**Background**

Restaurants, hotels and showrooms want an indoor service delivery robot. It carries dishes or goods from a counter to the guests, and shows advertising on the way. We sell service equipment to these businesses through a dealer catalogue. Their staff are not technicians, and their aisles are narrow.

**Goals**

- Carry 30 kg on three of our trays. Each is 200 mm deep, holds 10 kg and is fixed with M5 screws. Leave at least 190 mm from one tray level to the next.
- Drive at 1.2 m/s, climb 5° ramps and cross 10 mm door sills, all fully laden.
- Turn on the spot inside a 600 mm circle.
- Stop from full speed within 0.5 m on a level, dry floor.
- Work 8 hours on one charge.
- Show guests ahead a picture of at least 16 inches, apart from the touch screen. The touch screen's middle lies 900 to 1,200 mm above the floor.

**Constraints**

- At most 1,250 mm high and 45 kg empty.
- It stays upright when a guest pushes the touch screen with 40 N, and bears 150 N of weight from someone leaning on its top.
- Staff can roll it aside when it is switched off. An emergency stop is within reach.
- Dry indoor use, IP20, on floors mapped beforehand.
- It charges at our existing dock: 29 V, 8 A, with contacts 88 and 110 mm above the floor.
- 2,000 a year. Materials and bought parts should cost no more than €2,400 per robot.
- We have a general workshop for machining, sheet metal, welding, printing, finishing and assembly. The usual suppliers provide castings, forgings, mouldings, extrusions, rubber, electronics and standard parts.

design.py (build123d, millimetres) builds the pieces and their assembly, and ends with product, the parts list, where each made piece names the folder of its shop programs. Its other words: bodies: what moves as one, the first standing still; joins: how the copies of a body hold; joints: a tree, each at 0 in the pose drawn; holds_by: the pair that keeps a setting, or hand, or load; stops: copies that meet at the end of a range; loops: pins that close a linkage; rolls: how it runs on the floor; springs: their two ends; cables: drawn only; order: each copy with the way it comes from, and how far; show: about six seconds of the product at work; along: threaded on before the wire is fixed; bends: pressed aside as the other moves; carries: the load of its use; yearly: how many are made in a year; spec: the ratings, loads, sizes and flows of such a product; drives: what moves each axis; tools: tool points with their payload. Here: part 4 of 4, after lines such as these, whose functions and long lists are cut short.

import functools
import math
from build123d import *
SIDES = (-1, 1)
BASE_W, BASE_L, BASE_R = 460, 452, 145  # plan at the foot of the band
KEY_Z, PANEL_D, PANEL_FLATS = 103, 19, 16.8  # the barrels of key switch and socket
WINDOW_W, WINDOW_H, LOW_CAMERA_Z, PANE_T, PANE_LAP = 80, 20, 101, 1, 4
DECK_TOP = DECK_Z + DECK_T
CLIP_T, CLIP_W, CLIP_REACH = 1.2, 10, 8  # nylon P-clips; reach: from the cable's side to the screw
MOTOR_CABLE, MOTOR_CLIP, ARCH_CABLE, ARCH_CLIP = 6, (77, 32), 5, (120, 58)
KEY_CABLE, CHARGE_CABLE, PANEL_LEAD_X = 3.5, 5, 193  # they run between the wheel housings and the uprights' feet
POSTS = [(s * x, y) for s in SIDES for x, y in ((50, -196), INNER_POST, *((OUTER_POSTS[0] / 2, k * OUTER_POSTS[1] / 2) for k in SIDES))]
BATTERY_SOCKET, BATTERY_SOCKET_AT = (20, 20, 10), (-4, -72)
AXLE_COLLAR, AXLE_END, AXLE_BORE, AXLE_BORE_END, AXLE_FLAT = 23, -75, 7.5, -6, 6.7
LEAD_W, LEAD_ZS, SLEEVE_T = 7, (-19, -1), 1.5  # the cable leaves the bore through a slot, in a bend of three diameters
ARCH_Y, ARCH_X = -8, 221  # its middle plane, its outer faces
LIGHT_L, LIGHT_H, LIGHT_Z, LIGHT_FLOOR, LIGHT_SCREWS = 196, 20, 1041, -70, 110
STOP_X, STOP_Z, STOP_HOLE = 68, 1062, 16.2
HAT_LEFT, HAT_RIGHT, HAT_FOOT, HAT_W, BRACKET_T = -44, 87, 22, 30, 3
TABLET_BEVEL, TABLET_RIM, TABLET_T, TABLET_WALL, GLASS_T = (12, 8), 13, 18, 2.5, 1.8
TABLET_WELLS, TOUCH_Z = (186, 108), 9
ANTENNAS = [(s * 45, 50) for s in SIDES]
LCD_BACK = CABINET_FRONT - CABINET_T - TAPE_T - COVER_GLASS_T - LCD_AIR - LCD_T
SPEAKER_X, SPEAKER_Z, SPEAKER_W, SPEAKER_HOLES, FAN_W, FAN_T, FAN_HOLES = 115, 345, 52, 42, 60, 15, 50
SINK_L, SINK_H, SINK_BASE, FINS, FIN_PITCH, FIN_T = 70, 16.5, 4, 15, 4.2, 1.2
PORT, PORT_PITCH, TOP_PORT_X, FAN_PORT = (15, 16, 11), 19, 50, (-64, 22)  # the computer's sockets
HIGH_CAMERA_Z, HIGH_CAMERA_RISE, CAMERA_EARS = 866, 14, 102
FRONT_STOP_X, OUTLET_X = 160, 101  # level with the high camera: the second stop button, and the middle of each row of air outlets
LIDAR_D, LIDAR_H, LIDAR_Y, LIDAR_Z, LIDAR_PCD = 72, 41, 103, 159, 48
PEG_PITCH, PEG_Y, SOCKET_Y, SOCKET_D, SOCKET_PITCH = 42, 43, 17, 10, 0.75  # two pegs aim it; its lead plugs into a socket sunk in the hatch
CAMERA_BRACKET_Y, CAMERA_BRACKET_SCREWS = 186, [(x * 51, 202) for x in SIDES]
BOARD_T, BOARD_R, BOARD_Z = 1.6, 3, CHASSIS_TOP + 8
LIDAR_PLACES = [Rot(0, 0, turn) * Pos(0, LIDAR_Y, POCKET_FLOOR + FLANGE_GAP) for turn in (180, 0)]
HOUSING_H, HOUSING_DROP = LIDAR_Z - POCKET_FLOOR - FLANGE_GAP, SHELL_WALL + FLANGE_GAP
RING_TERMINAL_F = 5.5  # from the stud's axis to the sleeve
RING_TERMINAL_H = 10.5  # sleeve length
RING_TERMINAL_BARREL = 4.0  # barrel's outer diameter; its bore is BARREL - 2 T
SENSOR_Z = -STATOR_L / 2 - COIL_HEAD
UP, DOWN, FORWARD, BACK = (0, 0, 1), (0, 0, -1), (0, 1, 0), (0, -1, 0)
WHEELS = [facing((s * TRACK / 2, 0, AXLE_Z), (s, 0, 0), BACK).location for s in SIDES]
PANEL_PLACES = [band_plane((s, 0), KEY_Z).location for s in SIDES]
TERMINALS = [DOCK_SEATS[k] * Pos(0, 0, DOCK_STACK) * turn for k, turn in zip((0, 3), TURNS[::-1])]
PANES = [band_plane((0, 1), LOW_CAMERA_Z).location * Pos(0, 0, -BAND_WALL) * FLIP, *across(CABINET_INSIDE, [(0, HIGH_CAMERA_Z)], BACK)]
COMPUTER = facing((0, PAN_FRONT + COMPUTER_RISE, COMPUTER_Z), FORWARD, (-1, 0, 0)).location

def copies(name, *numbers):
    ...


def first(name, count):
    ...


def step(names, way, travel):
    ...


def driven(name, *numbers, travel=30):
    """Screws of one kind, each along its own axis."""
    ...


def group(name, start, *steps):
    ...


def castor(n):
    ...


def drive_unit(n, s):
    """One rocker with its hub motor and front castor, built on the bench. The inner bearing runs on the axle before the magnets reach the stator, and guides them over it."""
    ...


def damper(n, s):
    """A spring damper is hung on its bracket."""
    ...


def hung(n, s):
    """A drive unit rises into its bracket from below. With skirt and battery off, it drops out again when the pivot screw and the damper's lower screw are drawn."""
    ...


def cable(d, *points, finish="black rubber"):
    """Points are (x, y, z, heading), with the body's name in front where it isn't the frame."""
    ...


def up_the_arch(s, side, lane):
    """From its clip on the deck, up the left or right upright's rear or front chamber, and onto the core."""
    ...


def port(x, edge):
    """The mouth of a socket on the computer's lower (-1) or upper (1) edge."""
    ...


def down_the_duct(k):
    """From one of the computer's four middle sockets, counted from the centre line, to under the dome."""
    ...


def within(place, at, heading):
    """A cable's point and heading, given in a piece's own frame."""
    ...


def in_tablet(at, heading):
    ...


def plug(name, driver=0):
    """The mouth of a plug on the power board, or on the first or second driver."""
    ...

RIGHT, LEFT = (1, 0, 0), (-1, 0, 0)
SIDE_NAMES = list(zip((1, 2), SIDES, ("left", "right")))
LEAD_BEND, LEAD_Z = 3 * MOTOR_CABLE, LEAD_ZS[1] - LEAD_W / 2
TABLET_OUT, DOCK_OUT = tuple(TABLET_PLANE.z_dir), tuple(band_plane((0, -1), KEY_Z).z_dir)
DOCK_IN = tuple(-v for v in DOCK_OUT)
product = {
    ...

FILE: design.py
    # Rails, all from the power board:
    #   25.2 V battery, 30 A fuse: through the motor relay and the soft-start switch to both drivers' bridges (10.5 A rated, 19 A peak in the phases), 2.5 mm2 leads
    #   25.2 V behind the 5 A fuse and the key switch, by the bus cables: each driver makes from it 12 V for the gates, 5 V for the wheel sensors and 3.3 V for its logic
    #   12 V 5 A converter, on the same fuse, started by the key: computer, display, touch screen, fan, speakers, light board, relay coils
    #   5 V 3 A converter: lidars and the enable line; the cameras take 5 V from the computer's USB
    #   29 V 8 A charging, 10 A fuse: from the socket, or from the dock strips through the dock relay, each through blocking diodes; the socket's lead has 2 x 1.3 and 1 x 0.34 mm2, PTFE
    # Each motor's phases, Hall sensors and encoder reach its driver by the cable through its axle (3 x 1.5 and 7 x 0.14 mm2, PTFE). The drivers talk to the computer over RS-485, each lidar over its own serial pair.
    # The two stop buttons are wired in series. One contact of each lies in the motor relay's coil and cuts the bridges' supply. The other opens the enable line: the soft-start switch cuts that supply too,
    # and the drivers stay awake and brake by shorting the windings.
    # The corded charger's plug bridges the socket's third pin to minus. That opens the motor relay's coil, live charger or not, and tells the computer.
    # Leads end in keyed plugs, ring terminals or solder tabs, and cores that run together are one cable; the plugs aren't drawn
    "cables": [
        *[cable(MOTOR_CABLE, (f"{side} arm", *within(WHEELS[n - 1], (LEAD_BEND, 0, LEAD_Z), LEFT)), *[(f"{side} arm", *within(WHEELS[n - 1], (0, 0, z), DOWN)) for z in (LEAD_Z - LEAD_BEND, AXLE_END - SLEEVE_T)],
                (s * 64, -5, 90, UP), (s * 70, 0, 118, (s * 0.2, 0.3, 1)),
                *[(s * MOTOR_CLIP[0], MOTOR_CLIP[1] + k * CLIP_W / 2, DECK_TOP + CLIP_T + MOTOR_CABLE / 2, FORWARD) for k in SIDES], (s * 68, 70, 122, (-s * 0.4, 1, -0.2)), (plug("phases", n)[0], 92, 119, (plug("phases", n)[0] / 50 - s, 1, 0)),
                (*plug("phases", n), DOWN)) for n, s, side in SIDE_NAMES],  # motors
        *[cable(d, *[(f"{side} arm", *within(WHEELS[n - 1], *point)) for point in (((LEAD_BEND, 0, LEAD_Z), RIGHT), ((math.sqrt(28 ** 2 - y ** 2), y, SENSOR_Z), DOWN))], finish="grey rubber")
          for n, s, side in SIDE_NAMES for d, y in ((2, -8), (2, -4), (2, 0), (2.5, 5))],  # their three phases and sensor cores, inside the stator
        *[cable(3, (*plug("phases", n), UP), (plug("phases", n)[0] + 3, 132, 117, FORWARD), (plug("sensors", n)[0], 160, 112, FORWARD), (*plug("sensors", n), DOWN), finish="grey rubber") for n in (1, 2)],  # their sensor tails
        cable(6, (BATTERY_SOCKET_AT[0], BATTERY_SOCKET_AT[1] + BATTERY_SOCKET[1] / 2, 116, FORWARD), (-25, 8, 115, FORWARD), (-6, 27, 115, RIGHT), (13, 8, 115, BACK), (13, -62, 116, BACK), (6, -93, 116, (-0.35, -1, 0)),
              (*plug("battery"), DOWN), finish="red rubber"),  # battery: a loop lies on the pack, so that it is plugged in while it stands on the bench, under the raised robot
        *[cable(5, (*plug(f"{side} supply"), UP), (s * 24, -92, 118, FORWARD), (plug("supply", n)[0], 91, 116, FORWARD), (*plug("supply", n), DOWN), finish="red rubber") for n, s, side in SIDE_NAMES],  # drivers' supply
        *[cable(3.5, (*plug(f"{side} bus"), UP), (s * 48, -92, 118, FORWARD), (s * 41 - 4, 100, 120, FORWARD), (s * 41 - 4, 150, 118, FORWARD), (*plug("bus", n), DOWN), finish="grey rubber")
          for n, s, side in SIDE_NAMES],  # drivers' bus, enable line and logic supply
        *[cable(3, within(terminal, (RING_TERMINAL_F + RING_TERMINAL_H, 0, RING_TERMINAL_BARREL / 2), RIGHT), (s * 4, y, z, heading), (*plug("dock"), DOWN), finish=finish)
          for s, terminal, (y, z, heading), finish in zip(SIDES, TERMINALS, ((-200, 101, (0, 1, 1)), (-194, 110, FORWARD)), ("black rubber", "red rubber"))],  # dock strips
        *[cable(d, (s * 201.5, ARCH_Y, KEY_Z - 2, (-s, -0.6, 0)), (s * PANEL_LEAD_X, ARCH_Y - 15, KEY_Z - 2, BACK), (s * PANEL_LEAD_X, -90, KEY_Z, BACK), (s * 160, -124, 110, (-s, 0, 0)), (s * 96, -127, 112, (-s, 0, 0)),
                (*plug(name), DOWN)) for s, name, d in zip(SIDES, ("key", "socket"), (KEY_CABLE, CHARGE_CABLE))],  # key switch, charging socket
        *[cable(3, *[within(place, *point) for point in (((0, 0, HOUSING_H), DOWN), ((-11, 0, 9), LEFT), ((-25, -14, 7), BACK), ((-4, -29, 7), RIGHT), ((27, -2, 8), FORWARD), ((12, SOCKET_Y, 8), LEFT),
                                                        ((0, SOCKET_Y, -HOUSING_DROP), DOWN))], finish="grey rubber") for place in LIDAR_PLACES],  # lidars: a loop to plug them in while they are held up
        cable(3, (0, -LIDAR_Y - SOCKET_Y, DECK_TOP - 6, DOWN), (-8, -132, 113, (-0.7, -1, 0)), (-42, -164, 112, (-0.7, -1, 0)), (*plug("rear lidar"), DOWN), finish="grey rubber"),  # rear lidar's socket
        cable(3, (0, LIDAR_Y + SOCKET_Y, DECK_TOP - 6, DOWN), (-2, 108, 114, BACK), (-30, 40, 123, BACK), (-36, -60, 118, BACK), (-36, -150, 118, BACK), (*plug("front lidar"), DOWN), finish="grey rubber"),  # front lidar's socket
        cable(ARCH_CABLE, (*plug("stop"), UP), (70, -135, 117, FORWARD), (62, -84, 122, FORWARD), (78, -57, 137, (1, 0.4, 0.2)), *up_the_arch(1, -1, 7),
              (112, ARCH_Y - 15, 1033, (-1, -0.5, 0.2)), (HAT_RIGHT, ARCH_Y - 20, 1031, LEFT), (STOP_X, ARCH_Y - 10, 1030, (-1, 1.2, 0))),  # stop button
        cable(ARCH_CABLE, (*plug("stop"), UP), (62, -135, 117, FORWARD), (55, -80, 122, FORWARD), (58, -35, 139, FORWARD), (97, 32, 140, (0.2, 1, 0)), *up_the_arch(1, 1, 7),
              (120, ARCH_Y - 6, 1040, (-0.5, -1, 0.4)), (96, -38, 1044, LEFT), (20, -44, LIGHT_Z, LEFT), (0, LIGHT_FLOOR + 3, LIGHT_Z, BACK), finish="grey rubber"),  # light
        cable(ARCH_CABLE, *down_the_duct(-1.5), (-32, 46, 136, LEFT), (-80, 51, 141, LEFT), *up_the_arch(-1, 1, 7), (-70, ARCH_Y + 22, 1038, (1, 0.3, 0.1)), (-20, 18, 1036, RIGHT), (0, 46, 1045, TABLET_OUT), (0, 51.8, 1047, TABLET_OUT)),  # tablet
        *[cable(1.2, in_tablet((x / 4, 14, TOUCH_Z), (0, 1, -0.5)), in_tablet((x / 2, 28, 6), (x / 45, 1, 0)), in_tablet((x, y - 4, TABLET_WALL + 1), (0, 1, 0))) for x, y in ANTENNAS],  # antennas
        cable(ARCH_CABLE, *down_the_duct(-0.5), (-22, 28, 136, (-0.5, -1, 0)), (-80, -51, 138, (-1, -0.3, 0)), *up_the_arch(-1, -1, 7), (-70, ARCH_Y - 20, 1042, (1, -0.1, 0.1)), (-30, ARCH_Y - 26, 1050, RIGHT),
              (-10, ARCH_Y - 12, 1052, FORWARD)),  # top camera
        cable(6, *down_the_duct(0.5), (12, 25, 134, BACK), (36, -40, 120, BACK), (32, -150, 118, BACK), (*plug("computer"), DOWN)),  # computer's supply and signals
        cable(3.5, (*plug("computer"), UP), (39, -178, 108, RIGHT), (*plug("signals"), DOWN), finish="grey rubber"),  # their signal tail
        cable(3, port(PORT_PITCH / 2, -1), (28, 54, 302, (1, 0, -0.4)), (75, 50, 294, RIGHT), (145, 50, 294, RIGHT), (171.5, 48, 322, UP), (171.5, 48, 826, UP),
              (FRONT_STOP_X, 50, HIGH_CAMERA_Z - 9, UP), finish="grey rubber"),  # front stop button, out of the computer's cable; the way round the cabinet's edge leaves slack to open its front
        cable(4, *down_the_duct(1.5), (12, 48, 136, DOWN), (8, 66, 118, FORWARD), (6, 150, 112, FORWARD), (0, CAMERA_BRACKET_Y + BRACKET_T, LOW_CAMERA_Z, FORWARD)),  # low depth camera
        cable(4, port(TOP_PORT_X, 1), (36, 42, 780, UP), (20, 50, HIGH_CAMERA_Z - 12.5, UP)),  # high depth camera
        cable(4, port(-TOP_PORT_X, 1), (-105, 41, 500, UP), (-50, 40, 530, RIGHT), (5, 39, 565, UP), (-30, 38, 625, LEFT), (-50, LCD_BACK, 625, FORWARD), finish="grey rubber"),  # display, with slack to plug it in
        *[cable(2.5, port(s * 2.5 * PORT_PITCH, -1), (s * 75, 48, 303, (s, 0, 0)), (s * 130, 50, 303, (s, 0, 0)), (s * 160, 52, 335, UP), (s * 160, 54, 380, UP), (s * 138, 57, 402, (-s, 0, 0)),
                (s * SPEAKER_X, 62, SPEAKER_Z + 17, DOWN), finish="red rubber") for s in SIDES],  # speakers: a loop lets the cabinet's front stand open while they are plugged in
        cable(2, *[within(COMPUTER, *point) for point in (((-FAN_W / 2, -20, SINK_H + 6), LEFT), ((FAN_PORT[0], 4, SINK_H + 12), FORWARD), ((*FAN_PORT, BOARD_T + PORT[2]), DOWN))], finish="red rubber"),  # fan
    ],
    "order": [
        *[g for n, s, _ in SIDE_NAMES for g in drive_unit(n, s)],
        group("deck", ["Deck-1"], step(first("Dowel", 4), UP, 20), *[step([f"Bump buffer-{n}", f"Bump buffer stud-{n}"], DOWN, 30) for n in range(1, 7)], step(first("Bump buffer nut", 6), UP, 30)),
        *[group(f"hatch {n}", [f"Hatch-{n}"], step(f"Lidar socket-{n}", DOWN, 20)) for n in (1, 2)],
        *[group(f"dock {n}", [f"Dock strip-{n}"], step(copies("Dock stud", 2 * n - 1, 2 * n), DOCK_OUT, 20)) for n in (1, 2)],
        group("band", ["Band-1"], step("@dock 1", DOCK_OUT, 20), step("@dock 2", DOCK_OUT, 20),
              *[step(names, DOCK_IN, 20) for names in (first("Dock washer", 4), first("Dock clamp nut", 4), first("Dock terminal", 2) + first("Dock terminal sleeve", 2), first("Dock nut", 4))],
              *[step(name, Plane(place).z_dir, 40) for name, place in zip(("Key switch-1", "Charging socket-1"), PANEL_PLACES)],
              *[step(f"Panel nut-{n}", -Plane(place).z_dir, 40) for n, place in enumerate(PANEL_PLACES, 1)], step("Camera window-1", Plane(PANES[0]).z_dir, 20)),
        *[group(f"lidar {n}", [f"Lidar housing-{n}"], step(f"Lidar-{n}", UP, 20), driven("Lidar screw", 3 * n - 2, 3 * n - 1, 3 * n, travel=40), step(f"Lidar gasket-{n}", DOWN, 20)) for n in (1, 2)],
        group("battery", ["Battery tray-1"], step("Battery-1", UP, 60), driven("Battery screw")),
        group("pan", ["Perforated pan-1"], step(first("Pan stud", 6), BACK, 100), step(first("Pan shim", 3), LEFT, 20), step(copies("Pan shim", 4, 5, 6), RIGHT, 20)),
        group("stop", ["Stop bracket-1"], step(["Stop button body-1", "Stop button head-1"], UP, 20), step("Stop button nut-1", DOWN, 50), step("Stop button contacts-1", DOWN, 50),
              step("Top camera-1", DOWN, 60), driven("Top camera screw")),
        group("head rear", ["Head rear shell-1"], step("Light board-1", BACK, 50), step("Light lens-1", BACK, 50), driven("Lens screw", travel=80)),
        group("tablet back", ["Tablet back-1"], step(first("Antenna", 2), TABLET_OUT, 20)),
        group("cabinet back", ["Cabinet back-1"], step(first("Computer standoff", 4) + first("Camera standoff", 2), BACK, 20), step("Grommet-1", DOWN, 20)),
        *[group(f"rail {n}", [f"Display rail-{n}"], step(copies("Display nut", 2 * n - 1, 2 * n), BACK, 40)) for n in (1, 2)],
        group("cabinet front", ["Cabinet front-1"], step(["Glass tape-1", "Fan collar-1"], BACK, 60), step(["Display glass-1", "Camera window-2", *first("Speaker", 2)], BACK, 60), driven("Speaker screw"),
              step(first("Grille nut", 8), BACK, 60), step(["Stop button body-2", "Stop button head-2"], FORWARD, 20), step("Stop button nut-2", BACK, 50), step("Stop button contacts-2", BACK, 50)),
        {"put": ["Chassis plate-1"]},
        step(copies("Dowel", 5, 6, 7, 8), DOWN, 20), step(first("Pivot bracket", 2), DOWN, 30), *driven("Pivot bracket screw", travel=80),
        step(first("Castor bracket", 2), DOWN, 40), *driven("Castor bracket screw"),
        step(first("Damper bracket", 2), UP, 30), *driven("Damper bracket screw", travel=70), *[s for n, side, _ in SIDE_NAMES for s in damper(n, side)],
        step(first("Wheel housing", 2), UP, 80), *driven("Wheel housing screw", travel=90),
        step(first("Post", len(POSTS)), UP, 80), *driven("Post screw", travel=90),
        step(first("Upright foot", 2), UP, 80), *driven("Foot screw", travel=230),
        step(first("Board post", 12), UP, 80),
        step("Camera bracket-1", UP, 80), *driven("Camera bracket screw", travel=80), step("Depth camera-1", FORWARD, 40), *driven("Camera screw", 1, 2, travel=40),
        step("@deck", UP, 200), *driven("Deck screw"),
        *[s for n, side, _ in SIDE_NAMES for s in hung(n, side)],
        step([*first("Driver board", 2), "Power board-1"], UP, 120), *driven("Board screw", travel=120),
        step(first("Motor cable clip", 2) + first("Arch cable clip", 4), UP, 60), *driven("Clip screw", travel=60), step("@hatch 1", UP, 60), step("@hatch 2", UP, 60), *driven("Hatch screw", travel=60),
        step("@band", DOWN, 200), *driven("Band screw", travel=140), *castor(1), *castor(3),
        step(first("Upright", 2), UP, 140), step("Crossbar core-1", UP, 140), *driven("Upright screw"),
        step("@pan", FORWARD, 300), *driven("Pan screw"),
        {"put": ["Cable duct-1"], "path": [[0, 0, 40], [0, 220, 0]]}, *driven("Duct screw", travel=240),
        step("Tablet bracket-1", UP, 30), *driven("Core screw", 1, 2, travel=60), step("@stop", UP, 70), *driven("Core screw", 3, 4, travel=90),
        step("Head front shell-1", FORWARD, 120), step("@tablet back", TABLET_OUT, 40), *driven("Tablet screw"),
        step("Tablet bezel-1", TABLET_OUT, 30), step("Screen gasket-1", TABLET_OUT, 30), step("Touch screen-1", TABLET_OUT, 30), *driven("Touch screen screw"),
        step("@head rear", BACK, 120), *driven("Head screw", travel=140), *driven("Leg screw"),
        step("@cabinet back", FORWARD, 100), step("@rail 1", FORWARD, 60), step("@rail 2", FORWARD, 60), step(first("Cabinet pillar", 6), FORWARD, 60),
        step("Computer-1", FORWARD, 60), *driven("Computer screw", travel=60), step("Fan-1", FORWARD, 40), *driven("Fan screw"),
        step("Depth camera-2", FORWARD, 60), *driven("Camera screw", 3, 4, travel=60),
        step("Display-1", FORWARD, 40), *driven("Display screw"), step("Display gasket-1", FORWARD, 20), step("@cabinet front", FORWARD, 80), *driven("Cabinet screw", travel=60),
        step("Rear top-1", BACK, 280), step("Front top-1", FORWARD, 220),
        *[{"put": [f"@lidar {n}"], "path": [[0, 0, 45], [0, s * 180, 0]]} for n, s in zip((1, 2), SIDES)], *driven("Housing screw", travel=100),
        step("Skirt-1", DOWN, 90), *driven("Skirt screw", travel=90), step("@battery", DOWN, 140), *driven("Tray screw", travel=90),
    ],
    "show": [
        {"light": True, "seconds": 0.4},
        {"move": {"roll": 700}, "seconds": 2.2},
        {"move": {f"castor swivel {n}": 180 for n in range(1, 5)}, "seconds": 0.7},
        {"move": {"roll": 0}, "seconds": 2.2},
        {"move": {"stop button": 4}, "seconds": 0.4},
    ],
    "spec": {"size": [BASE_W, BASE_L, 1120], "grams": 38000, "volts": 25.2, "ip": 20, "run_hours": 8},
}
